We keep getting the same request from forward supply units: a driverless tracked carrier that takes one loaded pallet from an aircraft or a dock to people a few kilometres out, over mud, sand and broken tracks. We'd build about ten a year, to order, and each customer will want something different, so don't plan on tooling that needs a run to pay for it. It's a premium machine. Reliability comes before price, but we're still a plate and welding shop with a lathe and a mill. We have no foundry or moulds, and our press brake can't fold a channel that is deeper than it is wide.

The pallet is the standard 1,219 x 1,016 mm, up to 1,100 kg. One person has to get it aboard with no forklift, from a dock, from a cabin floor, or up loading ramps at 25 degrees (we'll make the ramps separately). Keep the deck under 950 mm, and give me lashing points good for 1.5 tonnes each. The carrier drives into an aircraft cabin 1,520 mm wide, so no fumes, and no more than 3.3 m long. Empty it should weigh 1,300 kg.

Loaded, it should do 10 km/h, cover 40 km on firm ground, climb and hold on a 30 % slope, and turn on the spot on earth. The belly should clear 150 mm, and it must ford 300 mm of water. It finds its own way, so people at the nose or the tail must be able to stop it, and it stays stopped until someone resets it. If the power dies we need to tow it with the pallet still on. Customers also want to change damaged running gear in the field with two people and a small crane.

The designer's answer:

**What the load and the cabin decide**

I start with width. The pallet is 1,016 across its narrow side. Set low between the tracks, it leaves 504 of the cabin's 1,520. Two track units 224 wide take 448 of that, and 28 a side is not enough for hull, mounts and drives. So the pallet rides above the tracks, on a deck 2,240 x 1,310 at 830, and a narrow hull hangs between them.

My mass budget is hull 285 kg, deck with winch and stop 130, running gear 545, drives 275, batteries 196, electronics and cooler 44: 1,475 kg. That is already over the 1,300 asked, and I carry the higher figure through the loads. Laden, it weighs 2,575 kg, or 25.3 kN.

**Getting the pallet aboard**

A tilting deck would save the ramps, but it needs a hinge and rams under 1,100 kg, and raises the deck. I keep the deck fixed and pull the pallet over a nose roller with a bought winch. On a 25° ramp with friction of 0.4 the pull is 10.8 x (0.423 + 0.363) = 8.5 kN. The winch gives 700 Nm, or 11.4 kN on the rope's top layer. Roller, nose panel and deck step down from 831 to 830.5 to 830, and the edges that the pallet meets are bevelled 3.

The winch sits at the tail, so the pallet ends against a stop there. A pallet lying lengthwise has its middle at x = -467, with pods at 748 and -692, so the rear pair takes 1,215 / 1,440 = 84 % of it. The batteries go in the middle and front of the hull to help, and the rear springs are stiffer (17 mm wire against 15). If the empty machine stands evenly, a laden rear pod carries 369 + 464 = 833 kg, 8.2 kN.

**Four pods instead of two long tracks**

A long track each side would spread the load better. But one side's running gear would weigh about 270 kg and come off as a piece. Four pods weigh about 136 kg each, and each hangs on two dowels and eight M12 bolts. That suits a small crane. They use a bought rubber track, 180 wide with 43 links at 72 pitch.

In each pod two bell cranks carry a rocker and two road wheels apiece, with one coil-over between the cranks' upper ends, so one wheel pair can rise as the other falls. Cranks move from -4 to 10°, which is 45 mm at the wheels. From 6° two polyurethane buffers per crank take up the load before a 20 mm steel bar stops it. Pivot and bogie pins are chromed 42CrMo4 in greased bushes, sealed at both ends.

When all wheels rise, about 42 mm of track goes slack. A fixed adjuster would leave it slack. A spring would give way in reverse, when full torque puts about 10 kN on the idler. I use a 25 mm plunger on a gas accumulator: 61 bar x 491 mm² = 3 kN ahead. A check valve holds it against the drive, and a relief valve at 245 bar yields at 12 kN when a stone gets in. The idler moves 28 ahead and 60 back; the 60 is for changing tracks.

**Torque at the sprocket**

No fumes means batteries. Eleven teeth move the track 792 mm a turn, so the pull acts at 126 mm. Each sprocket has its own 26 Nm motor and 18:1 planetary drive: 450 Nm rated, 720 peak, or 3.6 and 5.7 kN.

- On a 30 % slope the laden machine needs 7.3 kN, plus 1.5 for rolling at 6 %. The two rear pods give 7.1 kN rated. The lightly loaded front ones add about 2.5 before they slip on earth.
- Turning on the spot, no track pulls more than its grip. At 0.6 a rear pod grips with 4.9 kN; with rolling that asks for 680 Nm, under the peak. On dry tarmac the grip can exceed the drive.
- Speed is 253 rpm x 0.792 m = 200 m/min, 12 km/h.
- The 40 Nm brake on each motor holds 720 Nm at the sprocket.

Motor, brake and encoder lie inside the hull. Two drives end to end leave 98 mm between their encoders, and that sets the hull's width at 800.

For 40 km, 1.5 kN takes 17 kWh at the ground, about 21 at 80 % efficiency, and about 2 for electronics, cooling, brakes and valves. Four LiFePO4 modules in series hold 28.7 kWh at 102 V.

**Plate, bar and a few turned parts**

At ten a year nearly everything we make is laser-cut, bent, sawn, turned or milled, then welded or bolted. The hull is 8 mm 5052 with a 6 mm belly; 4 mm steel would weigh half as much again as the 8 mm plate. Behind each pod and drive a 20 mm pad is welded in, then drilled, tapped and reamed in one with the side, so the sealed bolts also close the skin.

The pod frames are S355, because they take stones and mud. Their channel is 224 wide and 266 deep, more than our brake can fold, so it is two halves welded along the top. Sprockets are wear plate. The idler runs on the track's steel links, so it is C45 with a hardened rim. Road wheels are turned 7075.

The lashing rings pull on the ends of 30 x 104 beams of 6061, one piece from ring to ring. Welding would soften them, so they are bolted between posts. At a ring's 18.6 kN the section through the bolt holes bears 18,600 x 300 / 48,200 = 116 MPa, about half of yield.

**Keeping water out and cables apart**

No cooling air passes through the hull. Glycol runs through inverters and motors to a cooler on the rear wall. There are O-rings at the drives, sponge strip under deck and tail panel, glands for the leads, and a membrane breather high in the rear wall. Power cables, signals and hoses lie in a loom along each side, in open guides and on rubber trim in the bulkheads' corners, clear of the batteries. The front brakes' release cables run along the floor.

Scanners and cameras look out on all four sides. Two stop buttons face ahead, and four face outward, two by the nose and two at the tail. They and the radio stop act through a safety controller that removes torque, drops the contactor and closes the brakes until the reset button is pressed. Handles on the rear wall release each brake by hand, and the drives get no torque while one is off.

**Order of work**

Weld, machine and paint the hull; bolt in the ring beams; fit the drives; hang the pods and work the tracks on with the idlers back. Then inverters, valves, the switchgear plate and batteries go in from above, followed by cables, covers, deck and winch. Fuses and computer are reached through two front hatches. A battery lifts straight out once the deck is off.

**Check against the brief**

- Payload and pallet: met for size; strength on broken tracks isn't shown. Spread over the pallet, the load at rest puts at most 108 MPa in the 6 mm deck, over a 770 span outside the hull, against a yield of 160. What jolts and the pallet's runners add is to be worked out; if it is too much, the cross beam must reach out to the deck's rails.
- Loading by one person: met up the ramps, on pull, 11.4 kN against 8.5; missed from a dock or a cabin floor. It can't lift a pallet off bare ground without ramps. The tracks also stand 76 to 104 ahead of the roller, so there is a gap to bridge at a dock. Nobody may load there before we have a bridge plate that pins to the ramps' lugs, so that the pallet can't drag it off the dock. How far the customers' docks and cabin floors lie above or below 831 sets its length, slope and thickness. Those are still to be worked out, and so is its place on the carrier; the model doesn't have it.
- Deck height: met, 831 at the roller.
- Lashing, 1.5 tonnes: met for a pull down or outward, 1.9 tonnes; fore and aft, and up and inward across the deck's edge, to be tested. Fore and aft, 1.5 tonnes would put 14,700 x 300 / 11,550 = 382 MPa in a beam alone, past yield, so the share that rail, cleats and deck plate take has to be calculated first.
- Cabin width: met, 1,414 over the pivot bolts, 53 a side. The rings must hang down; swung out they reach 1,578.
- Length: met, 2,957, and 2,985 with the idlers fully ahead.
- Empty mass: missed, about 1,475 kg against 1,300. The pods are the place to look, but 175 kg is 44 off each, a third of its weight, and I see no cheap way to that. A question to the buyer before release: may it weigh 1,475, or do we redesign the pods, at a higher price?
- Speed: met, 12 km/h by gearing, where rolling takes 1.5 kN x 3.3 m/s = 5 kW of the motors' 20. Range: to be tested.
- Slope: met by estimate for climbing and holding: at peak the two rear drives alone can give 11.4 kN, and their grip on earth, about 2 x 4.9 = 9.8, still exceeds the 8.8 needed; their brakes can hold 11.4 too, against 7.3; heat on a long climb is to be tested.
- Mud, sand and broken tracks: to be tested. With all four road wheels down, a laden rear pod puts on average 8,200 / (180 x 596) = 76 kPa on the ground; how far it sinks at that in soft mud must be estimated before release.
- Turning on earth: to be tested. On tarmac, laden, it may have to turn in a curve.
- Belly clearance: met, 175 under the skids, about 170 laden. The pods' side braces slope down to 131 beside the hull, the frames hang to 86 and cranks and rockers lower still, close beside the tracks' path.
- Fording 300: to be tested. The hatches' lower edges are at 308, so there is little in hand.
- Stopping and reset: met at the nose and at the tail. Ramps or a bridge plate, when pinned on, hang over the front buttons, and with that pair alone only the radio stop would be left there. So two more buttons face outward under the deck's outer edges by the nose, like the tail's: they start 650 from the middle, and the ramps' lugs end at 528. The front pair is for whoever stands ahead of the machine in a cabin. Amidships there is only the radio stop.
- Towing without power: to be tested. It takes four handles to release the brakes.
- Pod change in the field: to be tested.
- Finding its own way: to be tested.
- Fumes: met. Reliability: not shown; the welds of cranks and frames need a fatigue calculation, then a long laden run. Cost: not costed.

design.py (build123d, millimetres) builds the pieces and their assembly, and ends with product, the parts list, where each made piece names the folder of its shop programs. Its other words: bodies: what moves as one, the first standing still; joins: how the copies of a body hold; joints: a tree, each at 0 in the pose drawn; stops: copies that meet at the end of a range; loops: pins that close a linkage; couples: gears, screws, belts and cables; rolls: how it runs on the floor; springs: their two ends; cables: drawn only; order: each copy with the way it comes from, and how far; show: about six seconds of the product at work; along: threaded on before the wire is fixed; bends: pressed aside as the other moves; carries: the load of its use; yearly: how many are made in a year; spec: the ratings, loads, sizes and flows of such a product; drives: what moves each axis; tools: tool points with their payload. Part 1 of 5:

FILE: design.py
"""Tracked resupply carrier: a pallet deck on an aluminium hull, with four electric rubber-track pods and a loading winch."""

import functools
import math
from collections import defaultdict, namedtuple
from itertools import cycle, product as grid

from build123d import *


BOTH = (-1, 1)
UP, DOWN, AHEAD, ASTERN, LEFT, RIGHT = (0, 0, 1), (0, 0, -1), (1, 0, 0), (-1, 0, 0), (0, 1, 0), (0, -1, 0)

# ISO 261 coarse pitches, ISO 273 clearance holes and the heads of standard screws
PITCH = {3: 0.5, 4: 0.7, 5: 0.8, 6: 1, 8: 1.25, 10: 1.5, 12: 1.75, 14: 2, 16: 2, 20: 2.5}
CLEAR = {3: 3.4, 4: 4.5, 5: 5.5, 6: 6.6, 8: 9, 10: 11, 12: 13.5, 14: 15, 16: 17, 20: 21}
HEX_HEAD = {6: (10, 4), 8: (13, 5.3), 10: (16, 6.4), 12: (18, 7.5), 16: (24, 10)}  # across flats, height
CAP_HEAD = {3: (5.5, 2.5), 4: (7, 3), 5: (8.5, 4), 6: (10, 5), 8: (13, 6), 10: (16, 8)}  # across, key
BUTTON_HEAD = {4: (7.6, 2.2, 2.5), 6: (10.5, 3.3, 4), 8: (14, 4.4, 5), 10: (17.5, 5.5, 6)}  # across, height, key
SUNK_HEAD, SUNK_KEY, GLAND_PITCH = 2.24, {4: 2.5, 5: 3, 6: 4, 8: 5, 10: 6}, 1.5
FITTED = {10: (11, 30, 15), 16: (17, 38, 16)}  # DIN 610 fitted bolts: the shank, the length, and how much of it is shank
FITTED_SEAT, FITTED_PLAY = 9, 0.02  # the shank passes a reamed hole in the plate and enters a seat in the pin, so that no thread and no friction carries the load
FLANGED = {6: (10, 6.6, 14.2), 12: (16, 11.5, 26.6)}  # DIN 6921 flange bolts, for aluminium and plastic: across flats, height, flange
DOWEL_D, DOWEL_L, DOWEL_PLAY, DOWEL_OUT = 16, 40, 0.1, 14  # ISO 2338
ENTRY = 0.25  # what goes in between welded plates is so much short at each end, and its bolts draw the plates in
BEARINGS = {"6205": (25, 52, 15, 33.6), "6305": (25, 62, 17, 36.6), "6003": (17, 35, 10, 22.8)}  # bore, outside, width, inner ring
RING_EDGE, SEAT_GRIP, BUSH_GRIP = 0.3, 0.02, 0.05  # the outer rings turn with their wheels, and sit in N7 seats; a bush is pressed into H7

# Where the pods stand. A pod's pieces are drawn as seen from the side: x ahead, y up from the floor, z across.
POD_XS, TRACK_Y = {"front": 748, "rear": -692}, 585
SPROCKET_AT, IDLER_AT, ROLLER_AT = (-474, 375), (604, 395), (17, 503)

# Rubber track 180 x 72 x 43
TRACK_W, TRACK_LINKS, CARCASS, TREAD, CORD = 180, 43, 19, 9, 13
HORN_IN, HORN_OUT, HORN_H, HORN_BASE, HORN_TIP = 17, 31, 20, 28, 12
WINDOW_L, WINDOW_W, LUG_L, LUG_SKEW = 50, 30, 38, 20

# Sprocket
TEETH, ROOT_R, TIP_R, TOOTH_BASE, TOOTH_TIP, SPROCKET_T, TOOTH_BEVEL = 11, 113, 146, 37, 26, 25, 6
SPIGOT_D, SPIGOT_CHAMFER, HUB_PCD, HUB_SCREWS, HUB_M = 93, 0.5, 146, 10, 14

# Road wheel, idler and top roller
WHEEL_R, WHEEL_HALF, WHEEL_GAP, WHEEL_WAIST, WHEEL_SEAT = 62, 69, 38, 30, 48
IDLER_R, IDLER_RIM, IDLER_HALF, IDLER_SEAT = 90, 14, 44, 26  # of steel, with a hardened rim: it runs on the track's links
IDLER_HUB_R, IDLER_WEB_RS, IDLER_WEB_T, IDLER_WEB_FILLET = 52, (53, 75), 10, 2
ROLLER_R, ROLLER_HALF, ROLLER_WAIST, ROLLER_SEAT = 38, 66, 16, 54
AXLE_GAP, FIT_PLAY = 0.2, 0.05  # an axle ends short of its plate, so that the spacers clamp the inner rings

# Pod frame
FRAME_X0, FRAME_X1, FRAME_TOP, FRAME_HALF, FRAME_T, FRAME_R = -232, 325, 352, 112, 8, 15
FRAME_IN, FRAME_MID = FRAME_HALF - FRAME_T, (FRAME_X0 + FRAME_X1) / 2
FRAME_SIDE = [(FRAME_X0, 400), (FRAME_X0, 232, 10), (-45, 86, 40), (42, 86, 40), (FRAME_X1, 238, 10), (FRAME_X1, 400)]
FRAME_WINDOW = [(-168, 303, 4), (-168, 270, 6), (-98, 216, 20), (-58, 216, 25), (-36, 194, 25), (-34, 153, 6), (34, 153, 6), (36, 194, 25), (54, 216, 25), (149, 216, 20), (249, 264, 6), (249, 303, 4)]
END_T, END_XS, END_ZS, END_Z0, END_Z1 = 15, (-220, 310), (259, 312), 250, 329
END_RIM_SIDE, END_RIM_TOP = 32, 20  # round the end plate's window
PIVOT_X, PIVOT_Z, STOP_D = 30, 110, 20
STOP_R, STOP_ANGLE = 77, 58

# Bell cranks, drawn from their pivot outward, and bogie rockers
CRANK_IN, CRANK_T, REAR_LIFT = 72, 8, 2
CRANK_DROOP, CRANK_BUMP = -4, 10  # degrees: 45 mm at the wheels
CRANK_SAG, CRANK_CLEAR = 3, 5  # what the payload takes on the rear pods, and what lifts a rocker clear of the track
CRANK_OUT = CRANK_IN + CRANK_T
BOGIE_AT, EYE_AT, PAD_AT, PAD_SIDE, PAD_HOLE, PAD_T = (181, -30), (114, 141), (215, 45.5), 54, 26, 10
CRANK_SIDE = [(-25, -25, 24), (14, -25, 24), (68, 21, 20), (100, 21, 10), (168, -56, 28), (196, -56, 18), (215, -3, 10), (258, 43, 6), (127, 174, 14), (58, 174, 14), (-25, 24, 30)]
CRANK_WINDOW = [(42, 92, 6), (66, 137, 8), (112, 95, 14), (138, 114, 6), (166, 84, 8), (128, 66, 8), (84, 92, 10)]
ROCKER_RANGE = (-10.3, 10.2)  # until the inner wheel's spacer meets the crank, and the rocker the crank's pad
ROCKER_IN, ROCKER_T, ROCKER_ARM, ROCKER_RISE, ROCKER_END = 84, 8, 87, 10, 23
ROCKER_BELLY = 23
REAR_RISE = (Rot(0, 0, REAR_LIFT) * Pos(*BOGIE_AT)).position.Y - BOGIE_AT[1]
REAR_TILT = math.degrees(math.atan2(ROCKER_RISE, ROCKER_ARM) + math.asin((REAR_RISE - ROCKER_RISE) / math.hypot(ROCKER_ARM, ROCKER_RISE)))  # the inner wheel stays down
TUBE_D, TUBE_END_D, BUSH_D, PIN_D, BUSH_L, BUSH_FLANGE, END_PLAY, LEAD_IN = 38, 35, 28, 25, 21.5, 1.5, 0.25, 0.5
BUSH_SEAT, BUSH_CORE, PIN_PLAY = 22, 27.5, 0.08
SPACER_D, SPACER_BOSS, ROLLER_SPACER_D, EYE_W, EYE_D, EYE_SLEEVE_D = 32, 38, 22, 30, 42, 30
V_RING_W, V_RING_D, V_RING_BORE, LIP_PRESS, BOGIE_SEAL, NIPPLE_M, NIPPLE_L = 6, 44, 34, 0.2, (34, 5), 6, 5.5  # each pivot is full of grease, which purges past a seal at both ends

# Two buffers under the frame's top cushion each crank on its own. They take up at 6 degrees, and bear 3.6 times a laden bogie's load before the stop bar is reached
BUFFER_D, BUFFER_L, BUFFER_M, BUFFER_STUD_L, BUFFER_FROM, BUFFER_LEVER, BUFFER_LUG_T, STRIKER_T = 40, 50, 8, 9, 6, 208, 20, 8
BUFFER_X, BUFFER_Y, BUFFER_Z = BUFFER_LEVER * math.sin(math.radians(REAR_LIFT)) / 2, CRANK_IN + CRANK_T / 2, PIVOT_Z + BUFFER_LEVER
BUFFER_LUG_SIDE = [(54, 298, 15), (FRAME_IN - 8, 298), (FRAME_IN, 304), (FRAME_IN, FRAME_TOP - FRAME_T, FRAME_R + 1), (54, FRAME_TOP - FRAME_T)]
STRIKER_X = BUFFER_X + BUFFER_LUG_T / 2 + BUFFER_L - PIVOT_X
CRANK_EAR = [(STRIKER_X + STRIKER_T, 170), (92, 170), (56, 226, 5), (STRIKER_X + STRIKER_T, 226)]  # as it stands when it meets its buffer

# Coil-over strut between the cranks
STRUT_SEAT, STRUT_OD, STRUT_SPIGOT_D, DAMPER_L, DAMPER_PISTON = 33, 110, 72, 168, 130
Coil = namedtuple("Coil", "wire outside coils free")
# 113 and 163 N/mm, since the pallet lies over the rear pods; 610 and 605 MPa with both cranks on their stops, 770 with Wahl's factor, and a fifth of the travel to spare
STRUT_SPRINGS = {"Strut spring": Coil(15, 104, 6.5, 245), "Rear strut spring": Coil(17, STRUT_OD, 6.5, 241)}
BUMP_RUBBER_D, BUMP_RUBBER_L = 42, 42  # on the damper's rod: it takes up from 6 degrees of both cranks, and is half its length at their stops

# Idler slide. A plunger cylinder on a gas accumulator pushes it ahead as the wheels rise; a check valve holds it against drive and brake, and a relief valve lets a stone through.
# The tunnel is welded round a mandrel and left unpainted; the pads are milled to leave 1 of play on each side, and the frame's seam lies in the lane between the lower two.
HOUSING_X0, HOUSING_X1, HOUSING_TOP, HOUSING_HALF, HOUSING_T, HOUSING_R = -23, 328, 444, 72, 6, 8
SLIDE_X0, SLIDE_X1, SLIDE_H, SLIDE_HALF, ARM_T, WEB_T, WEB_X1 = 70, 634, 74, 60, 10, 6, 545
ARM_IN, WEB_NOTCH, WEB_NOTCH_HALF, WEB_HORN = SLIDE_HALF - ARM_T, 508, 22, 12
WEAR_X1, WEAR_T, WEAR_SCREW_XS, WEAR_SCREW_Z, WEAR_SINK = 466, 5, (84, 452), 26, 0.5
WEAR_GROWTH = 2  # a pad is fixed by its front screws; the rear ones are only snug, in slots that let it grow or shrink so much with heat and cold
STRIP_Y, STRIP_W, SEAM_WAY = 38, 36, (16, 8)  # two strips above and two below; the anchor block bridges the seam
SLIDE_WINDOW_XS, SLIDE_WINDOW_L, ARM_WINDOW_W, WEB_WINDOW_W = (150, 242, 334), 76, 36, 60  # lightening, under the pads
GUIDE_X, GUIDE_T, GUIDE_HOLE, GUIDE_SCREW_ZS = -13.5, 15, 28, (-23, -3)
ANCHOR_X0, ANCHOR_TOP, ANCHOR_EYE, ANCHOR_EYE_D = -223, 450, (-189, 398), 24
ANCHOR_BLOCK_X, ANCHOR_BLOCK_T, ANCHOR_BLOCK_TOP = -176, 20, 422
ANCHOR_SIDE = [(ANCHOR_X0, 300), (-110, 300), (-110, 388, 4), (-168, 432, 6), (-178, 432), (-178, 500), (ANCHOR_X0, 500)]
ROD_D, ROD_M, ROD_THREAD_L, ROD_X = 25, 20, 44, ANCHOR_BLOCK_X + ANCHOR_BLOCK_T  # the rod's shoulder lies on the anchor block
TAKE_UP, RECOIL = 28, 60  # ahead for 49 mm of track, where full bump frees 42; back for 103, where the track needs 75 to pass the sprocket's teeth
THRUST_X, THRUST_T, BARREL_D, BARREL_L, BARREL_BORE, BARREL_GLAND, BARREL_BASE, BARREL_M, BARREL_TAP = 390, 15, 40, 145, 30, 26, 25, 12, 23
PORT_M, PORT_PITCH, PORT_L, OIL_WAY, OIL_HOSE_D = 10, 1, 8, 5, 10  # the oil passes through the rod
UNION_AT, UNION_M, UNION_OUT, UNION_IN, ELBOW_OUT = (-246, 425), 16, 26, 26, 24  # where the hose passes the hull's side
BRACKET_HALF, BRACKET_T, BRACKET_R = 83, 5, 6
BRACKET_SIDE = [(2, 400), (105, 400), (105, 468, 4), (2, 533, 15)]

HULL_X0, HULL_X1, HULL_HALF, HULL_Z0, WALL_T, BELLY_T, BELLY_R, CHIN = -1352, 1262, 400, 195, 8, 6, 10, 82
HULL_IN, FLOOR_Z = HULL_HALF - WALL_T, HULL_Z0 + BELLY_T
POD_PAD_T, POD_PAD_X0, POD_PAD_X1, POD_PAD_Z0, POD_PAD_Z1 = 20, -651, 372, 208, 716
POD_PAD_WINDOW = (-592, -325, 497, 668, 20)
POD_PAD_ARCH = [(-222, POD_PAD_Z0, 5), (-222, 360, 10), (-265, 385, 20), (-265, 668, 20), (335, 668, 20), (335, 385, 20), (315, 360, 10), (315, POD_PAD_Z0, 5)]
BULKHEAD_X, BULKHEAD_TOP = -290, 712  # from a pod's middle
BULKHEAD_WINDOWS, LIMBER = [(-330, -80, 250, 505, 50), (-55, 55, 480, 675, 30), (80, 330, 250, 505, 50)], (90, 48, 10)
DRAIN_XS, DRAIN_M, DRAIN_L = (-1300, -900, 400, 1100), 16, 8  # plugs in the belly
SEAL_T, SEAL_GAP, LEDGE_H = 6, 4, 10  # sponge strip under the deck and the tail panel, squeezed by a third
HATCH_Y, HATCH_Z, HATCH_W, HATCH_H, HATCH_RIM, HATCH_T, GASKET_T, GASKET_SQUEEZE = 236, 475, 220, 290, 22, 4, 3, 0.5  # two in the front wall, before the fuses and the computers
COVER_T, COVER_GLAND_WAY, COVER_HOLES, COVER_HOLE_D = 5, 20, [(-52, 522), (30, 522), (99, 665)], 6
COVER_SIDE = [(-292, 222, 6), (80, 222, 6), (80, 448, 6), (138, 510, 6), (138, 740, 6), (-270, 740, 6), (-292, 712, 6)]
COVER_SCREWS = [(-55, 686), (112, 686), (-272, 686), (-272, 460), (-272, 238), (-112, 238), (48, 238)]
SKID_XS, SKID_W, SKID_H, SKID_Y = (-8, 150), 40, 20, 370  # a wear bar under each edge of the belly, between the pods
TOW_T, TOW_M, TOW_BOLT_DX, TOW_BOLT_DZ, TOW_FRONT, TOW_REAR = 12, 10, 31, 39, (1211, 593), (-1300, 586)
TOW_SIDE = [(-23, -22, 10), (104, -22, 20), (104, 68, 38), (-23, 68, 10)]
REAR_TOW_SIDE = [(-36, -26, 10), (104, -26, 20), (104, 68, 30), (60, 130, 10), (-12, 130, 10), (-12, 88, 10), (-36, 70, 6)]
TOW_SPACER_SIDE = (-5.5, 52, -26, 68, 3)
TOW_PAD_SIDE = [(1190, 540, 6), (HULL_X1 - WALL_T - 0.5, 540, 6), (HULL_X1 - WALL_T - 0.5, 705, 6), (1130, 705, 6), (1130, 660, 6)]
TOW_SLOT, TOW_PAD_BOLTS = (78, 14, 42, 22), [(1211, 559), (1147, 685)]  # the slot's middle, length and width

# Pod mount, drawn from the middle of the pod frame on the hull's side
MOUNT_HALF, MOUNT_Z0, MOUNT_Z1, MOUNT_T, MOUNT_M = 330, 200, 716, 8, 12
MOUNT_BOLTS = [(x, 692) for x in (-300, -100, 100, 300)] + list(grid((-300, 300), (242, 336)))
RIB_X, RIB_T, SHELF_Z, MOUNT_REACH = 242, 10, 319, TRACK_Y - FRAME_HALF - HULL_HALF - MOUNT_T
RIB_SIDE = [(0, 215), (16, 215, 4), (MOUNT_REACH, 235), (MOUNT_REACH, SHELF_Z + RIB_T), (16, 490, 6), (0, 490)]
MOUNT_DOWELS = [(s * 300, 289) for s in BOTH]
MOUNT_WINDOWS, SOCKET_WAY, MUD_SLOT = [(-222, 222, 240, 300, 20), (-222, 222, 345, 500, 20), (-290, 290, 525, 655, 20), (-312, -262, 400, 500, 15), (262, 312, 400, 500, 15)], 26, (120, 28)
KEEL_Z, KEEL_T, KEEL_SLOPE, KEEL_FOOT_XS, KEEL_WINDOW = 218, 5, 35, (-98, 122), (32, 50, 8)  # it takes a skid turn's side load from the pivots straight to the mount
FENDER_TOP, FENDER_DROP, FENDER_OUT, FENDER_T = 668, 148, 64, 2

# Final drive, drawn from the drive plate's outer face outward
DRIVE_PLATE_T, DRIVE_BORE, FLANGE_T, FLANGE_PCD, FLANGE_TILT = 20, 200, 16, 274, -10
FLANGE_ANGLES = [half + step for half in (0, 180) for step in (-20, 0, 20)]
DRIVE_SIDE = [(-186, -175, 8), (180, -175, 8), (180, 365, 8), (-128, 365, 8), (-128, 132, 6), (-186, 70, 6)]
DRIVE_WINDOW = [(-80, 142, 6), (135, 142, 6), (135, 300, 6), (-80, 300, 6)]
DRIVE_BOLTS = [(-106, 320), (0, 320), (150, 320), (150, -152), (-150, -152)]
DRIVE_DOWELS = [(75, 320), (-100, -145)]
DRIVE_SEAL, DRIVE_GROOVE_R, DRIVE_GROOVE_W, DRIVE_GROOVE_DEPTH = (214, 5), 107.5, 7, 3.8  # an O-ring in each face of the drive plate, squeezed by a quarter
PILOT_PLAY, PILOT_LEAD_IN, DRIVE_WAY = 0.1, 1, 204  # the plate's milled bore holds the pilot, and the hull's opening clears it
REDUCER_L, HUB_FACE = 128, TRACK_Y - HULL_HALF - DRIVE_PLATE_T - SPROCKET_T / 2
HUB_BACK = REDUCER_L + 0.2
MOTOR_FACE, MOTOR_L, MOTOR_R, MOTOR_PCD, MOTOR_FLANGE_T, MOTOR_SHAFT, RATIO = -68, 220, 80, 180, 12, 24, 18
SPIGOT_X, SPIGOT_Y, SPIGOT_Z, HOSE_D = 30, 88, -45, 13  # the two spigots of the motor's water jacket
BRAKE_L, BRAKE_R, BRAKE_PCD, TAIL_SHAFT, ENCODER_L, ENCODER_R, ENCODER_PCD = 55, 75, 132, 15, 28, 29, 70  # a size 12 spring brake and a 58 mm encoder
RELEASE_R, RELEASE_Z, RELEASE_D, RELEASE_BEND = 88, 36, 6, 50  # the brake's release lever and its pull cable
BRAKE_PLUG_ZS, BRAKE_PLUG_R = (30, 10), BRAKE_R + 10  # for the coil, and for the switch that the release lever works

# Deck
DECK_X, DECK_HALF, DECK_Z, DECK_T, RAIL_H, RAIL_T = 1120, 655, 830, 6, 52, 6
BEAM_W, BEAM_H, BEAM_TOP, RAIL_IN = 30, 50, DECK_Z - DECK_T, DECK_HALF - RAIL_T
# A ring's beam is one piece from ring to ring, bolted between posts and never welded: at a ring's full 18.6 kN it bears 116 MPa, half of its yield
RING_BEAM_H, RING_BEAM_KNEE, BEAM_SLOT_YS, BEAM_SLOT = 104, 415, (-205, 0, 205), (150, 36)
POST_W, POST_H, POST_T, POST_Z, POST_M, POST_BOLT_DZ = 38, 86, 20, 773, 12, 19
BLOCK_W, RING_STUD_L = 40, 40  # two diameters of thread in aluminium
LEVER_DX, LEVER_L, LEVER_LEAN, LEVER_STUD_L, LEVER_HUB, LEVER_WASHER = 35, 100, 12, 25, (22, 36), (30, 2.5)  # a clamp lever behind each ring pinches the tail of the strap
EDGE_BEVEL = 3  # on the edges that the pallet meets
RING_XS, RING_Z, RING_SCREW_DX, BLOCK_L = (-858, -302, 498, 1004), 796, 59, 146
END_BEAM_XS, END_BEAM_Z, DECK_SCREW_YS, EDGE_SCREW_Y = (-1075, 1098), 804, (-355, -118, 118, 355), 612
CLEAT_XS, CLEAT_L, CLEAT_H, CLEAT_DX, CLEAT_Z = (-990, -578, -70, 268, 750), 45, 30, 10, 812
CROSS_BEAM_X = 190  # breaks the deck's longest span
STRAP_SLOTS, STRAP_Y = ((-38, 18, 135), (0, 14, 95), (38, 18, 135)), 562  # offset, width, length

# Nose and tail of the deck
PANEL_T, PANEL_Z, PANEL_GAP, NOSE_X1, SILL_H, SILL_HALF = 10, 826, 6, 1320, 50, 630
NOSE_Z = DECK_Z + 0.5  # the pallet steps down from roller to nose panel to deck
SILL_TOP, NOSE_SILL = PANEL_Z - PANEL_T, NOSE_Z - PANEL_T
NOSE_BEAM_X, NOSE_BAR_X, NOSE_BAR_T, NOSE_RIB_T, NOSE_RIB_H, NOSE_STAY_Y = 1145, 1296, 20, 20, 55, 440
NOSE_SLOT_X, NOSE_SLOT_YS, NOSE_SLOT_L, NOSE_SLOT_W = 1222, (-267, 0, 267), 133, 36
CAP_T, CAP_DROP, GUTTER_T = 4, 6, 8  # the cap and two gutters close the hull under the slots and gaps of the deck
NOSE_RIB_XS, NOSE_STAY_XS = (1145, 1296), (1175, 1223)
LUG_X, LUG_Z, LUG_R, LUG_T, LUG_YS, ROLLER_LUG_Y = 1356, 793, 23, 10, (523, 327), 85  # the four outer lugs take the pins of two ramps, which are ground equipment
ROLLER_LUG_FOOT, ROLLER_LUG_DEPTH, ROLLER_LUG_ZS = 12, 60, (300, 560)  # the roller's lugs run down the front wall as ribs
NOSE_ROLLER_R, NOSE_ROLLER_HALF = 38, 78
TAIL_BEAM_XS, TAIL_RAIL_T, TAIL_SCREW_Y, WINCH_SCREW_YS = (-1329, -1145), 6, 590, (-430, -215, 215, 430)

# Winch and pallet stop
BASE_X0, BASE_X1, BASE_HALF, BASE_T = -1348, -1128, 478, 10
BASE_Z, BASE_WINDOW = PANEL_Z + BASE_T, (125, 205, 302)  # length, width, and y of its middle
WINCH_X, WINCH_RISE, DRUM_HALF, WINCH_FRAME_T, WINCH_FEET = -1232, 96, 118, 30, (114.3, 254)  # standard 4.5 x 10 inch winch bolt pattern
STOP_X, STOP_T, STOP_HALF, STOP_Z0, STOP_Z1 = -1087, 10, 497, 842, 980
STOP_WINDOW, STOP_SCREW_YS, STOP_TUBE_ZS, STOP_TUBE, STOP_WALL, STOP_CORNER = (222, 68, 916), (-443, -130, 130, 443), (864, 957), 30, 4, 2
STOP_CAP_T, STOP_CAP_HALF, STOP_END_CAP_L = 8, 155, 62  # straps on the upper tube, over the window and at each end
ROPE_D, ROPE_BAR_D = 9, 16  # the bar keeps the rope off the window's edge
ROPE_BAR_Z = STOP_TUBE_ZS[0] + (STOP_TUBE + ROPE_BAR_D) / 2
GUSSET_Y, GUSSET_T, EAR_T, EAR_BOLTS = 462, 8, 10, ((-1137, 927), (-1137, 872))
GUSSET_SIDE = [(-1208, BASE_Z), (-1120, BASE_Z), (-1120, 972, 4), (-1132, 972, 4)]
EAR_SIDE = [(-1160, 850, 4), (STOP_X - STOP_TUBE, 850), (STOP_X - STOP_TUBE, 968), (-1132, 968, 4), (-1160, 905, 6)]

# Swivel hoist ring M16
RING_COLLAR_D, RING_COLLAR_H, RING_BAR, RING_SPAN, RING_DROP = 50, 26, 19, 73, 70

# Sensors
SCANNER_D, SCANNER_H, SCANNER_BAND, SCANNER_PINS = 103.3, 71.7, (18.8, 56.9), 88.9  # puck scanner with a 1/4-20 socket
HOOD_X, HOOD_Z, HOOD_HALF, HOOD_OUT, HOOD_T, HOOD_R, HOOD_DROP, SCANNER_OUT = 33, 624, 60, 135, 3, 4, 58, 80
CAMERA_DROP, CAMERA_SET, CAMERA_SCREWS, LENS_D, CAMERA_PLATE_T = 32, 24, list(grid((-28, 28), (-10, 10))), 32, 3
HOOD_LIP, SCANNER_HOLE, SCANNER_PIN_D = 22, 6.8, 4
CHEEK_T, CHEEK_EYE, CHEEK_EYE_D, NOSE_HOOD_X, NOSE_HOOD_Z = 6, (1394, 430), 20, 1322, 452
CHEEK_SIDE = [(HULL_X1, 376), (1422, 392, 6), (1422, 450, 6), (1345, 470, 10), (1345, 535, 10), (1418, 548, 6), (1418, 596, 6),
              (NOSE_BAR_X + NOSE_BAR_T, 625, 20), (NOSE_BAR_X + NOSE_BAR_T, NOSE_SILL - SILL_H), (NOSE_BAR_X - ENTRY, NOSE_SILL - SILL_H), (NOSE_BAR_X - ENTRY, NOSE_SILL), (HULL_X1, NOSE_SILL)]  # its top props the nose bar

# Electrics
FLOOR_RAIL_Y, FLOOR_RAIL_W, FLOOR_RAIL_H, FLOOR_RAIL_L = 322, 30, 25, 380
RAIL_TOP = FLOOR_Z + FLOOR_RAIL_H
BATTERY_BAYS, BATTERY_PITCH, BATTERY_FOOT_X, BATTERY_HANDLE = (-55, 750), 210, 60, (120, 16, 34, 150)  # well forward, against the pallet at the tail; each module lifts straight out between the beams
INVERTER_Y, INVERTER_Z = 207, 620
VALVE_Z, VALVE_FEET, VALVE_BLOCK, VALVE_H, ACCUMULATOR_D, ACCUMULATOR_TOP = 615, list(grid((-35, 35), (-85, 85))), (-45, 45, -72, -20), 60, 74, 76  # a tensioner's valve, back to back with its inverter
VALVE_PORT, VALVE_PLUG = (0, -84, 40), (-63, -76, 30)
GEAR_X, GEAR_HALF, GEAR_Z0, GEAR_Z1, GEAR_T = RING_XS[3] - BEAM_W / 2, 318, 240, 712, 8  # the plate stands upright, and faces the hatches
GEAR_RAIL_Y, GEAR_RAIL_W, GEAR_SCREW_ZS = 303, 25, (300, 660)
GEAR_EAR_Y, GEAR_EAR_Z, GEAR_EAR_W = 100, BEAM_TOP - RING_BEAM_H / 2, 36  # two ears are screwed to the beam above, on its neutral axis
EARTH_Z, EARTH_T, EARTH_D, EARTH_L = 420, 1.5, 7, 24
STOP_BUTTON_Y, FRONT_ROW_Z, REAR_ROW_Z = 345, 700, 715
TAIL_BUTTON = (-1270, SILL_TOP - SILL_H / 2)  # a stop button faces outward from each tail rail, in reach from beside the carrier
NOSE_BUTTON, BUTTON_TAB_L = (1223, NOSE_SILL - NOSE_RIB_H - SILL_H / 2), 60  # and one from a tab under each nose rib, clear of the ramps
ISOLATOR, CHARGE_SOCKET, RESET_BUTTON, BREATHER = (-200, FRONT_ROW_Z), (200, FRONT_ROW_Z), (-270, REAR_ROW_Z), (270, REAR_ROW_Z)
BREATHER_M, BREATHER_FLATS = 32, 36  # it lets the whole hull breathe, in a ford and in an aircraft's descent
BUTTON_HOLE, BUTTON_DEPTH, ISOLATOR_HOLE, SOCKET_HOLE, ISOLATOR_PITCH, SOCKET_PITCH = 22.5, 45, 60, 46, 68, 52
HANDLE_YS, HANDLE_Z, HANDLE_M, HANDLE_DEPTH = {"front": 110, "rear": 180}, 680, 16, 40  # on the rear wall, one for each brake
COOLER_Z, COOLER_HALF, COOLER_H, COOLER_CORE, COOLER_FEET, COOLER_FAN_D = 440, 230, 220, (40, 110), (200, 122), 190  # outside, on the rear wall
COOLER_PORT_OUT, COOLER_PORT_L, COOLER_LEAD_Z, HOSE_ZS, HOSE_Y = 75, 15, 400, (470, 510), HULL_HALF + DRIVE_PLATE_T + MOTOR_FACE + SPIGOT_Z
WINCH_SOCKET_Y, WINCH_SOCKET_PITCH, WINCH_SOCKET_HOLE, WINCH_SOCKET_DEPTH, WINCH_PLUG_M, WINCH_PLUG_ENTRY, ANTENNA_Y = 255, 40, 34, 30, 36, (-38, 50), 345
NOSE_ANTENNA_Y, NOSE_ANTENNA_Z, NOSE_ANTENNA_OUT, NOSE_ANTENNA_GLAND = 595, 682, 70, (280, 750)  # a second antenna, ahead of the pallet and clear of the ramps, sees what stop and load hide from the first
ANTENNA_D, ANTENNA_M, PERCH_T, PERCH_R, PERCH_TOP = 110, 16, 6, 9, 810
LOOM_Y0, LOOM_Z0, LOOM_GUIDE_T, LOOM_GUIDE_RIM, LOOM_SCREWS = 338, 545, 10, 18, [(290, 800), (330, 800)]  # a loom lies along each side, clear of the batteries, in open guides
TRIM_T, TRIM_LEG, NOTCH_R = 3, 8, 8  # and on rubber trim in the bulkheads' corners
LOOM_GUIDE_XS = (RING_XS[0], RING_XS[1], CROSS_BEAM_X, RING_XS[3])
BOARD_L, BOARD_W, BOARD_T, BOARD_INSET, BOARD_PROP_Y, BOARD_HOLE, STANDOFF_H = 150, 100, 1.6, 5, 28, 3.2, 12
BOARD_HOLES = list(grid((BOARD_INSET - BOARD_L / 2, BOARD_L / 2 - BOARD_INSET), (BOARD_INSET - BOARD_W / 2, BOARD_W / 2 - BOARD_INSET))) + [(0, s * BOARD_PROP_Y) for s in BOTH]
BOARD_PLUGS = {"supply": (-52, -38), "cooler": (-22, -38), "computer": (26, -38), "switch": (52, -38), "socket": (-48, 39), "charge": (-20, 39), "radio": (0, 39), "safety": (24, 39), "battery": (52, 39)}

# Bought boxes: body, feet, the screw for them, and the terminals on top (x, y, across)
Unit = namedtuple("Unit", "length width height feet screw terminals fins", defaults=(False,))
FOOT_T, TERMINAL_H = 6, 12
UNITS = {
    "Battery module": Unit(190, 620, 230, list(grid((-BATTERY_FOOT_X, BATTERY_FOOT_X), (-FLOOR_RAIL_Y, FLOOR_RAIL_Y))), 8, {"+": (0, 260, 24), "-": (0, -260, 24), "link a": (-60, 0, 16), "link b": (60, 0, 16)}),
    "Inverter": Unit(200, 150, 75, list(grid((-108, 108), (-60, 60))), 6, {"+": (25, 50, 16), "-": (-25, 50, 16), "u": (-35, -50, 16), "v": (0, -50, 16), "w": (35, -50, 16), "water a": (-25, 5, HOSE_D), "water b": (25, 5, HOSE_D),
                                                                              (-1, 0): (-82, -50, 14), (-1, 1): (-82, -15, 14), (1, 0): (82, -50, 14), (1, 1): (82, -15, 14), "valve": (0, -22, 12)}),
    "Main fuse": Unit(100, 44, 40, [(-60, 0), (60, 0)], 6, {"in": (-32, 0, 22), "out": (32, 0, 22)}),
    "Contactor": Unit(76, 66, 72, [(-48, 0), (48, 0)], 6, {"in": (22, -12, 22), "out": (-22, -12, 22), "coil": (-24, 20, 12), "tap": (0, 20, 12), "charge": (24, 20, 16)}),
    "Charge contactor": Unit(76, 66, 60, [(-48, 0), (48, 0)], 6, {"+ in": (24, 18, 16), "+ out": (24, -18, 16), "- in": (-24, 18, 16), "- out": (-24, -18, 16), "coil": (0, 0, 12)}),
    "Charge fuse": Unit(60, 30, 30, [(-40, 0), (40, 0)], 6, {"in": (-18, 0, 16), "out": (18, 0, 16)}),
    "Control fuse": Unit(60, 30, 30, [(-40, 0), (40, 0)], 6, {"in": (18, 0, 12), "out": (-2, 0, 12), "sense": (-20, 0, 12)}),
    "Fuse block": Unit(190, 90, 40, [(-105, 0), (105, 0)], 6, {"in": (-70, 26, 22), **{k: (-75 + 30 * k, -22, 16) for k in range(5)}}),
    "Return bar": Unit(190, 90, 30, [(-105, 0), (105, 0)], 6, {"in": (-70, 26, 22), "charge": (0, 26, 16), "converter": (35, 26, 12), "sense": (70, 26, 12), **{k: (-75 + 30 * k, -22, 16) for k in range(5)}}),
    "Insulation monitor": Unit(80, 50, 30, [(-50, 0), (50, 0)], 6, {name: (-27 + 18 * k, 0, 12) for k, name in enumerate(("earth", "-", "+", "alarm"))}),
    "Safety controller": Unit(150, 90, 45, [(-85, 0), (85, 0)], 6, {name: (-60 + 24 * (k // 3), -28 + 28 * (k % 3), 14) for k, name in enumerate(
        ("monitor", "contactor", "radio", "reset", "socket", "board", "front right", "rear right", "winch", "front left", "rear left", "drives", *grid(POD_XS, ("right", "left")), "nose right", "nose left"))}),
    "Converter": Unit(170, 100, 50, [(-95, 0), (95, 0)], 6, {"+": (-60, -25, 12), "-": (-60, 5, 12), "out": (60, -20, 14)}, True),
    "Computer": Unit(170, 130, 70, [(-95, 0), (95, 0)], 6, {"supply": (60, -45, 16), "network": (-60, 45, 16), "radio": (-20, 45, 16)}, True),
    "Network switch": Unit(170, 90, 35, [(-95, 0), (95, 0)], 6, {"supply": (68, -22, 14), "uplink": (68, 22, 14), **{k: (-68 + 34 * (k // 2), -22 + 44 * (k % 2), 14) for k in range(8)}}),
    "Radio": Unit(100, 70, 35, [(-60, 0), (60, 0)], 6, {"tail": (-30, 15, 12), "nose": (0, 15, 12), "supply": (-30, -15, 12), "stop": (30, 15, 12), "data": (30, -15, 12)}),
}
GEAR_PLACES = {"Main fuse": (-210, 680), "Contactor": (-70, 670), "Fuse block": (-168, 575), "Return bar": (-168, 475), "Charge fuse": (-230, 400), "Control fuse": (-125, 400), "Charge contactor": (-222, 335),
               "Insulation monitor": (-222, 270), "Converter": (-50, 305), "Network switch": (175, 660), "Safety controller": (185, 560), "Radio": (18, 570), "Computer": (175, 320)}
BOARD_AT = (190, 452)


# ---------------------------------------------------------------- features that many pieces share

Bore = namedtuple("Bore", "at along d depth tap blind sink pitch ream", defaults=(False, False, 0, None, False))


def polar(radius, angle, about=(0, 0)):
    return about[0] + radius * math.cos(math.radians(angle)), about[1] + radius * math.sin(math.radians(angle))


def circle_of(pcd, count, start=0):
    return [polar(pcd / 2, start + 360 * k / count) for k in range(count)]


def square_of(pitch, about=(0, 0)):
    return [(about[0] + x * pitch / 2, about[1] + y * pitch / 2) for x, y in grid(BOTH, BOTH)]


def box(x0, x1, y0, y1, r=0):
    return [(x0, y0, r), (x1, y0, r), (x1, y1, r), (x0, y1, r)]


def outline(corners):
    """A face with corners (x, y) or (x, y, radius)."""
    points, bends = [Vector(*c[:2]) for c in corners], []
    for k, (corner, p) in enumerate(zip(corners, points)):
        radius = corner[2] if len(corner) > 2 else 0
        back, ahead = ((q - p).normalized() for q in (points[k - 1], points[(k + 1) % len(points)]))
        half = math.radians(back.get_angle(ahead)) / 2
        bends.append([p + back * (radius / math.tan(half)), p + (back + ahead).normalized() * (radius / math.sin(half) - radius), p + ahead * (radius / math.tan(half))] if radius else [p])
    edges = []
    for bend, following in zip(bends, bends[1:] + bends[:1]):
        if len(bend) > 1:
            edges.append(Edge.make_three_point_arc(*bend))
        if (following[0] - bend[-1]).length > 1e-6:
            edges.append(Edge.make_line(bend[-1], following[0]))
    face = Face(Wire(edges))
    return face if face.normal_at().Z > 0 else -face


def holes(points, d):
    with Locations(*points):
        Circle(d / 2, mode=Mode.SUBTRACT)


def turn(profile, mode=Mode.ADD):
    """Revolves a profile of (radius, z) about the z axis."""
    revolve(Plane.XZ * outline(profile), Axis.Z, mode=mode)


def mirrored(half):
    """The whole profile of a piece that is the same at both ends, from its upper half."""
    return half + [(r, -z, *rest) for r, z, *rest in reversed(half) if z]


def channel(half, top, foot, t, r):
    """The section of a bent channel, open toward foot, on the plane across x."""
    inner = top + math.copysign(t, foot - top)
    return Plane.ZY * outline([(-half, foot), (-half, top, r + t), (half, top, r + t), (half, foot), (half - t, foot), (half - t, inner, r), (t - half, inner, r), (t - half, foot)])


def tapped(points, m, depth, along=DOWN, blind=False):
    return [Bore(p, along, m, depth, True, blind) for p in points]


def countersunk(points, m, depth, along=DOWN, under=0.1):
    return [Bore(p, along, CLEAR[m], depth, sink=round(SUNK_HEAD * m + 2 * under, 1)) for p in points]


def reamed(points, d, depth):
    """Through a plate of this thickness."""
    return [Bore(p, DOWN, d, depth, ream=True) for p in on(points, depth)]


def gland_holes(points, m, depth):
    return [Bore(p, DOWN, m, depth, True, pitch=GLAND_PITCH) for p in on(points, depth)]


def on(points, z):
    return [(x, y, z) for x, y in points]


def core_depth(bore):
    return bore.depth + (3 * PITCH[bore.d] if bore.tap else 0)


def drill(bores):
    """Cuts drilled, tapped and countersunk holes; a blind thread's core runs on and ends in the drill's point."""
    tools = []
    for b in bores:
        r = b.d / 2
        mouth = [(0, 0), (b.sink / 2, 0), (r, r - b.sink / 2)] if b.sink else [(0, 0), (r, 0)]
        floor = [(0, -b.depth)]
        if b.blind:
            core = round(b.d - PITCH[b.d], 1) / 2 if b.tap else r
            floor = [(core, -b.depth), (core, -core_depth(b))] * b.tap + [(0, -core_depth(b) - 0.6 * core)]
        tools.append(Plane(b.at, z_dir=-Vector(b.along)) * Solid.revolve(Plane.XZ * outline(mouth + [(r, -b.depth)] + floor), 360, Axis.Z))
    add(tools, mode=Mode.SUBTRACT)


def post(at, d, z0, z1, mode=Mode.ADD):
    with Locations(*on(at, z0)):
        Cylinder(d / 2, z1 - z0, align=(Align.CENTER, Align.CENTER, Align.MIN), mode=mode)


def block(corners, z0, z1, mode=Mode.ADD):
    extrude(Pos(0, 0, z0) * outline(corners), amount=z1 - z0, dir=UP, mode=mode)


def bevel(x, way, top, half):
    """Takes the corner off a panel's upper edge at x, which faces ahead (1) or astern (-1)."""
    extrude(Plane.XZ * outline([(x - way * EDGE_BEVEL, top), (x, top - EDGE_BEVEL), (x, top)]), amount=half, both=True, mode=Mode.SUBTRACT)


def hexagon(flats):
    return circle_of(flats / math.cos(math.radians(30)), 6)


def tangent(a, b):
    """The heading of the line that leaves circle a (x, y, r) for circle b, with both on its right."""
    dx, dy = b[0] - a[0], b[1] - a[1]
    return math.degrees(math.atan2(dy, dx) + math.asin((b[2] - a[2]) / math.hypot(dx, dy)))


def wraps(circles):
    """For each circle of a clockwise loop: the direction from its middle at which the loop arrives, and the angle it wraps."""
    heads = [tangent(a, b) for a, b in zip(circles, circles[1:] + circles[:1])]
    return [(heads[k - 1] + 90, (heads[k - 1] - heads[k]) % 360) for k in range(len(circles))]


def loop(circles, offset=0):
    """The face inside a band that lies round the circles."""
    arcs = [[polar(c[2] + offset, start - wrap * f, c) for f in (0, 0.5, 1)] for c, (start, wrap) in zip(circles, wraps(circles))]
    edges = [e for a, b in zip(arcs, arcs[1:] + arcs[:1]) for e in (Edge.make_three_point_arc(*a), Edge.make_line(a[2], b[0]))]
    face = Face(Wire(edges))
    return face if face.normal_at().Z > 0 else -face


def crank_frame(end):
    """Where the front (1) or rear (-1) bell crank lies in its pod."""
    return Pos(end * PIVOT_X, PIVOT_Z) * Rot(0, 0 if end > 0 else 180, 0) * Rot(0, 0, 0 if end > 0 else REAR_LIFT)


def rocker_frame(end):
    return crank_frame(end) * Pos(*BOGIE_AT) * Rot(0, 0, 0 if end > 0 else REAR_TILT - REAR_LIFT)


def wheel_circle(end, arm):
    at = (rocker_frame(end) * Pos(arm * ROCKER_ARM, ROCKER_RISE)).position
    return at.X, at.Y, WHEEL_R


TRACK_WHEELS = [(*SPROCKET_AT, ROOT_R), (*ROLLER_AT, ROLLER_R), (*IDLER_AT, IDLER_R), wheel_circle(1, 1), wheel_circle(-1, -1), wheel_circle(-1, 1)]
STRUT_EYES = [(crank_frame(end) * Pos(*EYE_AT)).position for end in (1, -1)]
STRUT_L = (STRUT_EYES[0] - STRUT_EYES[1]).length
STRUT_FITTED = STRUT_L - 2 * STRUT_SEAT


# ---------------------------------------------------------------- track and drive

def link_places():
    """A place on the track's inner face for each steel link, x along the track and y outward, in step with the sprocket's teeth."""
    runs, turns = [], wraps(TRACK_WHEELS)
    for k, (c, (start, wrap)) in enumerate(zip(TRACK_WHEELS, turns)):
        onward, leaves = TRACK_WHEELS[(k + 1) % len(TRACK_WHEELS)], start - wrap
        runs.append((math.radians(wrap) * (c[2] + CORD), c, start, wrap))
        runs.append((math.dist(polar(c[2], leaves, c), polar(onward[2], leaves, onward)), c, leaves, 0))
    length, middle = sum(r[0] for r in runs), turns[0][0] - turns[0][1] / 2
    gap = -90 + (round((middle + 90) * TEETH / 360 - 0.5) + 0.5) * 360 / TEETH
    first = math.radians(turns[0][0] - gap) * (ROOT_R + CORD)

    def place(s):
        s %= length
        for run, c, start, wrap in runs:
            if s <= run:
                return Pos(*c[:2]) * Rot(0, 0, start - wrap * s / run - 90) * Pos(0 if wrap else s, c[2])
            s -= run

    return [[place(first + (k + phase) * length / TRACK_LINKS) for k in range(TRACK_LINKS)] for phase in (0, 0.5)]


def frustum(low, y0, high, y1):
    """A drafted block between two outlines of (x, z)."""
    return Solid.make_loft([Wire.make_polygon([(x, y, z) for x, z in corners]) for corners, y in ((low, y0), (high, y1))], ruled=True)


def make_track():
    links, gaps = link_places()
    half, inner = TRACK_W / 2, WINDOW_W / 2 + 2
    lug = lambda s, l, edge: [(s * x, s * z) for x, z in ((-l / 2, inner), (l / 2, inner), (l / 2 + LUG_SKEW, edge), (-l / 2 + LUG_SKEW, edge))]
    rect = lambda l, z0, z1: [(-l / 2, z0), (l / 2, z0), (l / 2, z1), (-l / 2, z1)]
    lugs = [frustum(lug(s, LUG_L + 16, half - 1), CARCASS - 12, lug(s, LUG_L - 6, half - 9), CARCASS + TREAD + 1) for s in BOTH]
    horns = [frustum(rect(HORN_BASE, s * HORN_IN, s * HORN_OUT), 4, rect(HORN_TIP, s * (HORN_IN + 2), s * (HORN_OUT - 4)), -HORN_H) for s in BOTH]
    window = frustum(rect(WINDOW_L - 4, -WINDOW_W / 2, WINDOW_W / 2), -8, rect(WINDOW_L + 4, -WINDOW_W / 2, WINDOW_W / 2), CARCASS + 2)
    with BuildPart() as part:
        extrude(loop(TRACK_WHEELS, CARCASS), amount=half, both=True)
        add([at * tread for at in links for tread in lugs])
        extrude(loop(TRACK_WHEELS, CARCASS + TREAD), amount=TRACK_W, both=True, mode=Mode.INTERSECT)
        extrude(loop(TRACK_WHEELS), amount=TRACK_W, both=True, mode=Mode.SUBTRACT)
        add([at * window for at in gaps], mode=Mode.SUBTRACT)
        add([at * horn for at in links for horn in horns])
    return part.part


HUB_HOLES = circle_of(HUB_PCD, HUB_SCREWS, -90)


def sprocket_outline():
    flank = math.degrees(math.asin(TOOTH_BASE / 2 / ROOT_R)), math.degrees(math.asin(TOOTH_TIP / 2 / TIP_R))
    with BuildSketch() as sketch:
        Circle(ROOT_R)
        with PolarLocations(0, TEETH, -90):
            add(outline([(ROOT_R - 20, -TOOTH_BASE / 2), polar(ROOT_R, -flank[0]), polar(TIP_R, -flank[1]), polar(TIP_R, flank[1]), polar(ROOT_R, flank[0]), (ROOT_R - 20, TOOTH_BASE / 2)]))
        fillet([v for v in sketch.vertices() if abs(math.hypot(v.X, v.Y) - ROOT_R) < 0.5], 6)
    return sketch.sketch


def make_sprocket():
    with BuildPart() as part:
        extrude(sprocket_outline(), amount=SPROCKET_T)
        turn([(SPIGOT_D / 2 + SPIGOT_CHAMFER, 0), (TIP_R - TOOTH_BEVEL, 0), (TIP_R + 1, TOOTH_BEVEL + 1), (TIP_R + 1, SPROCKET_T - TOOTH_BEVEL - 1), (TIP_R - TOOTH_BEVEL, SPROCKET_T), (SPIGOT_D / 2 + SPIGOT_CHAMFER, SPROCKET_T), (SPIGOT_D / 2, SPROCKET_T - SPIGOT_CHAMFER), (SPIGOT_D / 2, SPIGOT_CHAMFER)], Mode.INTERSECT)
        post(HUB_HOLES, CLEAR[HUB_M], 0, SPROCKET_T, Mode.SUBTRACT)
    return part.part


MOTOR_HOLES, BRAKE_HOLES, ENCODER_HOLES = circle_of(MOTOR_PCD, 4, 45), circle_of(BRAKE_PCD, 3, 30), circle_of(ENCODER_PCD, 2)
FLANGE_HOLES = [polar(FLANGE_PCD / 2, a + FLANGE_TILT) for a in FLANGE_ANGLES]
MOTOR_SEATS = [polar(MOTOR_PCD / 2, 45 + 90 * k + turned) for k in range(4) for turned in (0, 2 * FLANGE_TILT)]


def flatted(d, z0, z1, mode=Mode.ADD):
    """A shaft end, or its bore, with a driving flat."""
    with BuildSketch(Plane.XY.offset(z0)) as end:
        Circle(d / 2)
        add(outline(box(-d, d, d / 2 - 2, d)), mode=Mode.SUBTRACT)
    extrude(end.sketch, amount=z1 - z0, mode=mode)


def make_reducer_housing():
    with BuildPart() as part:
        flange = [(146, -68, 20), (161, 0, 140), (146, 68, 20), (0, 143, 135)]
        extrude(Rot(0, 0, FLANGE_TILT) * outline(flange + [(-x, -y, r) for x, y, r in flange]), amount=FLANGE_T)
        pilot = (DRIVE_BORE - PILOT_PLAY) / 2
        turn([(0, MOTOR_FACE), (pilot - 1, MOTOR_FACE), (pilot, MOTOR_FACE + 1), (pilot, 0), (104, 0), (104, 50, 8), (88, 80, 8), (88, REDUCER_L, 4), (0, REDUCER_L)])
        turn([(0, MOTOR_FACE), (55, MOTOR_FACE), (55, MOTOR_FACE + 5), (20, MOTOR_FACE + 5), (20, 40), (45, 40), (45, REDUCER_L), (0, REDUCER_L)], Mode.SUBTRACT)
        post(FLANGE_HOLES, CLEAR[12], 0, FLANGE_T, Mode.SUBTRACT)
        post(MOTOR_SEATS, 8, MOTOR_FACE, MOTOR_FACE + 22, Mode.SUBTRACT)
        with Locations(*[Rot(0, 0, a) * Pos(0, 103, 32) * Rot(-90, 0, 0) for a in (0, 180)]):  # oil fill and drain plugs
            Cylinder(9, 10)
    return part.part


def make_reducer_hub():
    with BuildPart() as part:
        nose, r = HUB_FACE + SPROCKET_T + 2, SPIGOT_D / 2 - FIT_PLAY / 2
        turn([(0, 62.1), (45 - FIT_PLAY, 62.1), (45 - FIT_PLAY, HUB_BACK), (90, HUB_BACK, 2), (90, HUB_FACE), (r, HUB_FACE), (r, nose - 1), (r - 1, nose), (32, nose), (3, nose - 7), (0, nose - 12)])
        post(HUB_HOLES, HUB_M, HUB_BACK, HUB_FACE, Mode.SUBTRACT)
    return part.part


def make_reducer_sun():
    with BuildPart() as part:
        post([(0, 0)], 40 - FIT_PLAY, MOTOR_FACE + 8, 61.9)
        post([(0, 0)], 60, 40.1, 61.9)
        flatted(MOTOR_SHAFT + FIT_PLAY, MOTOR_FACE + 8, MOTOR_FACE + 52, Mode.SUBTRACT)
    return part.part


PHASE_POSTS = [(0, 96, -MOTOR_L + 50 + 35 * k) for k in range(3)]
WATER_POSTS = [(s * SPIGOT_X, SPIGOT_Y, SPIGOT_Z) for s in BOTH]

def make_motor_stator():
    with BuildPart() as part:
        turn([(0, 4), (54, 4), (54.95, 3), (54.95, 0), (99, 0), (99, -MOTOR_FLANGE_T), (MOTOR_R, -MOTOR_FLANGE_T), (MOTOR_R, -MOTOR_L, 4), (0, -MOTOR_L)])
        with Locations(*[Pos(x, y, z) * Rot(-90, 0, 0) for x, y, z in WATER_POSTS]):
            Cylinder(HOSE_D / 2, 25, align=(Align.CENTER, Align.CENTER, Align.MAX))
        block(box(-25, 25, 60, PHASE_POSTS[0][1], 3), PHASE_POSTS[0][2] - 22, PHASE_POSTS[-1][2] + 22)
        turn([(0, 4), (12.5, 4), (12.5, -30), (48.5, -30), (48.5, 30 - MOTOR_L), (12.5, 30 - MOTOR_L), (12.5, -MOTOR_L), (0, -MOTOR_L)], Mode.SUBTRACT)
        post(MOTOR_HOLES, CLEAR[8], -MOTOR_FLANGE_T, 0, Mode.SUBTRACT)
        post(BRAKE_HOLES, 6, -MOTOR_L, 14 - MOTOR_L, Mode.SUBTRACT)
    return part.part


def make_motor_rotor():
    with BuildPart() as part:
        post([(0, 0)], 25 - FIT_PLAY, -MOTOR_L, 6)
        post([(0, 0)], 96, 30.1 - MOTOR_L, -30.1)
        flatted(MOTOR_SHAFT, 6, 50)
        flatted(TAIL_SHAFT, -MOTOR_L - BRAKE_L - 18, -MOTOR_L)
    return part.part


def make_brake_body():
    with BuildPart() as part:
        turn([(12, 0), (BRAKE_R, 0), (BRAKE_R, BRAKE_L, 3), (12, BRAKE_L), (12, 16.2), (48, 16.2), (48, 7.8), (12, 7.8)])
        post(BRAKE_HOLES, CLEAR[6], 0, BRAKE_L, Mode.SUBTRACT)
        post(ENCODER_HOLES, 4, BRAKE_L - 10, BRAKE_L, Mode.SUBTRACT)
        for z in BRAKE_PLUG_ZS:
            block(box(-8, 8, BRAKE_R - 2, BRAKE_PLUG_R, 2), z - 8, z + 8)
        block(box(-10, 10, -RELEASE_R - 7, 6 - BRAKE_R, 2), 4, RELEASE_Z - 8)  # a switch, whose contacts open as soon as the lever leaves it
        post([(0, -RELEASE_R)], 5, RELEASE_Z - 8, RELEASE_Z - 6)
        for z in (RELEASE_Z, BRAKE_L):  # the release lever, and the stop for its cable's sheath
            block(box(-7, 7, -RELEASE_R - 7, 6 - BRAKE_R, 2), z - 6, z)
        post([(0, -RELEASE_R)], RELEASE_D + 0.5, BRAKE_L - 6, BRAKE_L, Mode.SUBTRACT)
    return part.part


def make_brake_disc():
    with BuildPart() as part:
        turn([(0, 2), (12 - FIT_PLAY, 2), (12 - FIT_PLAY, 8), (47, 8), (47, 16), (12 - FIT_PLAY, 16), (12 - FIT_PLAY, 22), (0, 22)])
        flatted(TAIL_SHAFT + FIT_PLAY, 2, 22, Mode.SUBTRACT)
    return part.part


def make_encoder_body():
    with BuildPart() as part:
        with BuildSketch():
            SlotCenterToCenter(ENCODER_PCD, 14)
            holes(ENCODER_HOLES, CLEAR[4])
        extrude(amount=3)
        post([(0, 0)], 2 * ENCODER_R, 0, ENCODER_L)
        block(box(-7, 7, ENCODER_R - 2, ENCODER_R + 10, 2), 10, 24)  # plug
        turn([(0, 0), (11, 0), (11, 10), (24, 10), (24, 14), (11, 14), (11, 22), (0, 22)], Mode.SUBTRACT)
    return part.part


def make_encoder_disc():
    with BuildPart() as part:
        turn([(0, 1), (11 - FIT_PLAY, 1), (11 - FIT_PLAY, 10.2), (23, 10.2), (23, 13.8), (11 - FIT_PLAY, 13.8), (11 - FIT_PLAY, 20), (0, 20)])
        flatted(TAIL_SHAFT + FIT_PLAY, 1, 20, Mode.SUBTRACT)
    return part.part


DRIVE_PLATE_BORES = [Bore(p, DOWN, CLEAR[MOUNT_M], DRIVE_PLATE_T) for p in on(FLANGE_HOLES + DRIVE_BOLTS, DRIVE_PLATE_T)] + reamed(DRIVE_DOWELS, DOWEL_D + DOWEL_PLAY, DRIVE_PLATE_T)


def drive_plate_outline():
    with BuildSketch() as sketch:
        add(outline(DRIVE_SIDE))
        add(outline(DRIVE_WINDOW), mode=Mode.SUBTRACT)
    return sketch.sketch


def make_drive_plate():
    r, lead, t = (DRIVE_BORE + PILOT_PLAY) / 2, PILOT_LEAD_IN, DRIVE_PLATE_T
    with BuildPart() as part:
        extrude(drive_plate_outline(), amount=t)
        turn([(0, 0), (r + lead, 0), (r, lead), (r, t - lead), (r + lead, t), (0, t)], Mode.SUBTRACT)
        for z in (0, t - DRIVE_GROOVE_DEPTH):
            turn(box(DRIVE_GROOVE_R, DRIVE_GROOVE_R + DRIVE_GROOVE_W, z, z + DRIVE_GROOVE_DEPTH), Mode.SUBTRACT)
        drill(DRIVE_PLATE_BORES)
    return part.part


# ---------------------------------------------------------------- pod frame and mount

STOP_BARS = [polar(STOP_R, angle, (end * PIVOT_X, PIVOT_Z)) for end, angle in ((1, STOP_ANGLE), (-1, 180 - STOP_ANGLE - REAR_LIFT))]
END_BOLTS = list(grid(END_XS, END_ZS))
FRAME_BORES = {s: [Bore((*p, s * FRAME_HALF), (0, 0, -s), d, FRAME_T, ream=ream) for points, d, ream in
                   ((END_BOLTS, CLEAR[8], False), ([(end * PIVOT_X, PIVOT_Z) for end in BOTH], FITTED[16][0], True), (STOP_BARS, FITTED[10][0], True)) for p in points] for s in BOTH}


def make_right_frame_half():
    with BuildPart() as part:
        extrude(channel(FRAME_HALF, FRAME_TOP, 0, FRAME_T, FRAME_R), amount=400, both=True)
        with BuildSketch():
            add(outline(FRAME_SIDE))
            add(outline(FRAME_WINDOW), mode=Mode.SUBTRACT)
        extrude(amount=2 * FRAME_HALF, mode=Mode.INTERSECT)  # too deep a channel for the brake: two halves, welded under the slide
        drill(FRAME_BORES[1])
    return part.part


def make_left_frame_half():
    with BuildPart() as part:
        add(make_right_frame_half())
        mirror(about=Plane.XY, mode=Mode.REPLACE)
    return part.part


END_HALF = FRAME_IN - ENTRY
END_PLATE_BORES = [b for s in BOTH for b in tapped([(s * END_HALF, z, END_T / 2) for z in END_ZS], 8, 18, (-s, 0, 0), blind=True)]


def make_end_plate():
    with BuildPart() as part:
        with BuildSketch():
            add(outline(box(-END_HALF, END_HALF, END_Z0, END_Z1, 2)))
            add(outline(box(END_RIM_SIDE - FRAME_IN, FRAME_IN - END_RIM_SIDE, END_Z0 + END_RIM_TOP, END_Z1 - END_RIM_TOP, 10)), mode=Mode.SUBTRACT)
        extrude(amount=END_T)
        drill(END_PLATE_BORES)
    return part.part


HOUSING_IN = HOUSING_HALF - HOUSING_T
HOUSING_BORES = [b for s in BOTH for b in countersunk([(GUIDE_X, IDLER_AT[1] + z, s * HOUSING_HALF) for z in GUIDE_SCREW_ZS], 5, HOUSING_T, (0, 0, -s))]


def make_slide_housing():
    with BuildPart() as part:
        extrude(Pos(HOUSING_X0, 0, 0) * channel(HOUSING_HALF, HOUSING_TOP, FRAME_TOP, HOUSING_T, HOUSING_R), amount=HOUSING_X1 - HOUSING_X0, dir=AHEAD)
        drill(HOUSING_BORES)
    return part.part


GUIDE_HALF = HOUSING_IN - ENTRY
GUIDE_BORES = [b for s in BOTH for b in tapped([(s * GUIDE_HALF, z, GUIDE_T / 2) for z in GUIDE_SCREW_ZS], 5, 12, (-s, 0, 0), blind=True)]


def make_rod_guide():
    with BuildPart() as part:
        with BuildSketch():
            add(outline(box(-GUIDE_HALF, GUIDE_HALF, -SLIDE_H / 2, SLIDE_H / 2, 5)))
            holes([(0, 0)], GUIDE_HOLE)
        extrude(amount=GUIDE_T)
        drill(GUIDE_BORES)
    return part.part


def make_anchor():
    with BuildPart() as part:
        extrude(channel(HOUSING_HALF, ANCHOR_TOP, FRAME_TOP, HOUSING_T, HOUSING_R), amount=400, both=True)
        with BuildSketch():
            add(outline(ANCHOR_SIDE))
            holes([ANCHOR_EYE], ANCHOR_EYE_D)
        extrude(amount=FRAME_HALF, both=True, mode=Mode.INTERSECT)
    return part.part


BUFFER_LUG_BORES = tapped([(BUFFER_Y, BUFFER_Z, BUFFER_LUG_T)], BUFFER_M, BUFFER_LUG_T)


def make_buffer_lug():
    with BuildPart() as part:
        block(BUFFER_LUG_SIDE, 0, BUFFER_LUG_T)
        drill(BUFFER_LUG_BORES)
    return part.part


def make_anchor_block():
    with BuildPart() as part:
        with BuildSketch():
            add(outline(box(-HOUSING_IN, HOUSING_IN, FRAME_TOP, ANCHOR_BLOCK_TOP)))
            holes([(0, IDLER_AT[1])], CLEAR[ROD_M])
            with Locations((0, FRAME_TOP)):
                SlotOverall(*SEAM_WAY, mode=Mode.SUBTRACT)
        extrude(amount=ANCHOR_BLOCK_T)
    return part.part


def make_roller_bracket():
    with BuildPart() as part:
        extrude(channel(BRACKET_HALF, HOUSING_TOP, 560, BRACKET_T, BRACKET_R), amount=400, both=True)
        with BuildSketch():
            add(outline(BRACKET_SIDE))
            holes([ROLLER_AT], CLEAR[10])
        extrude(amount=FRAME_HALF, both=True, mode=Mode.INTERSECT)
    return part.part


MOUNT_PLATE_BORES = reamed(MOUNT_DOWELS, DOWEL_D + DOWEL_PLAY, MOUNT_T)
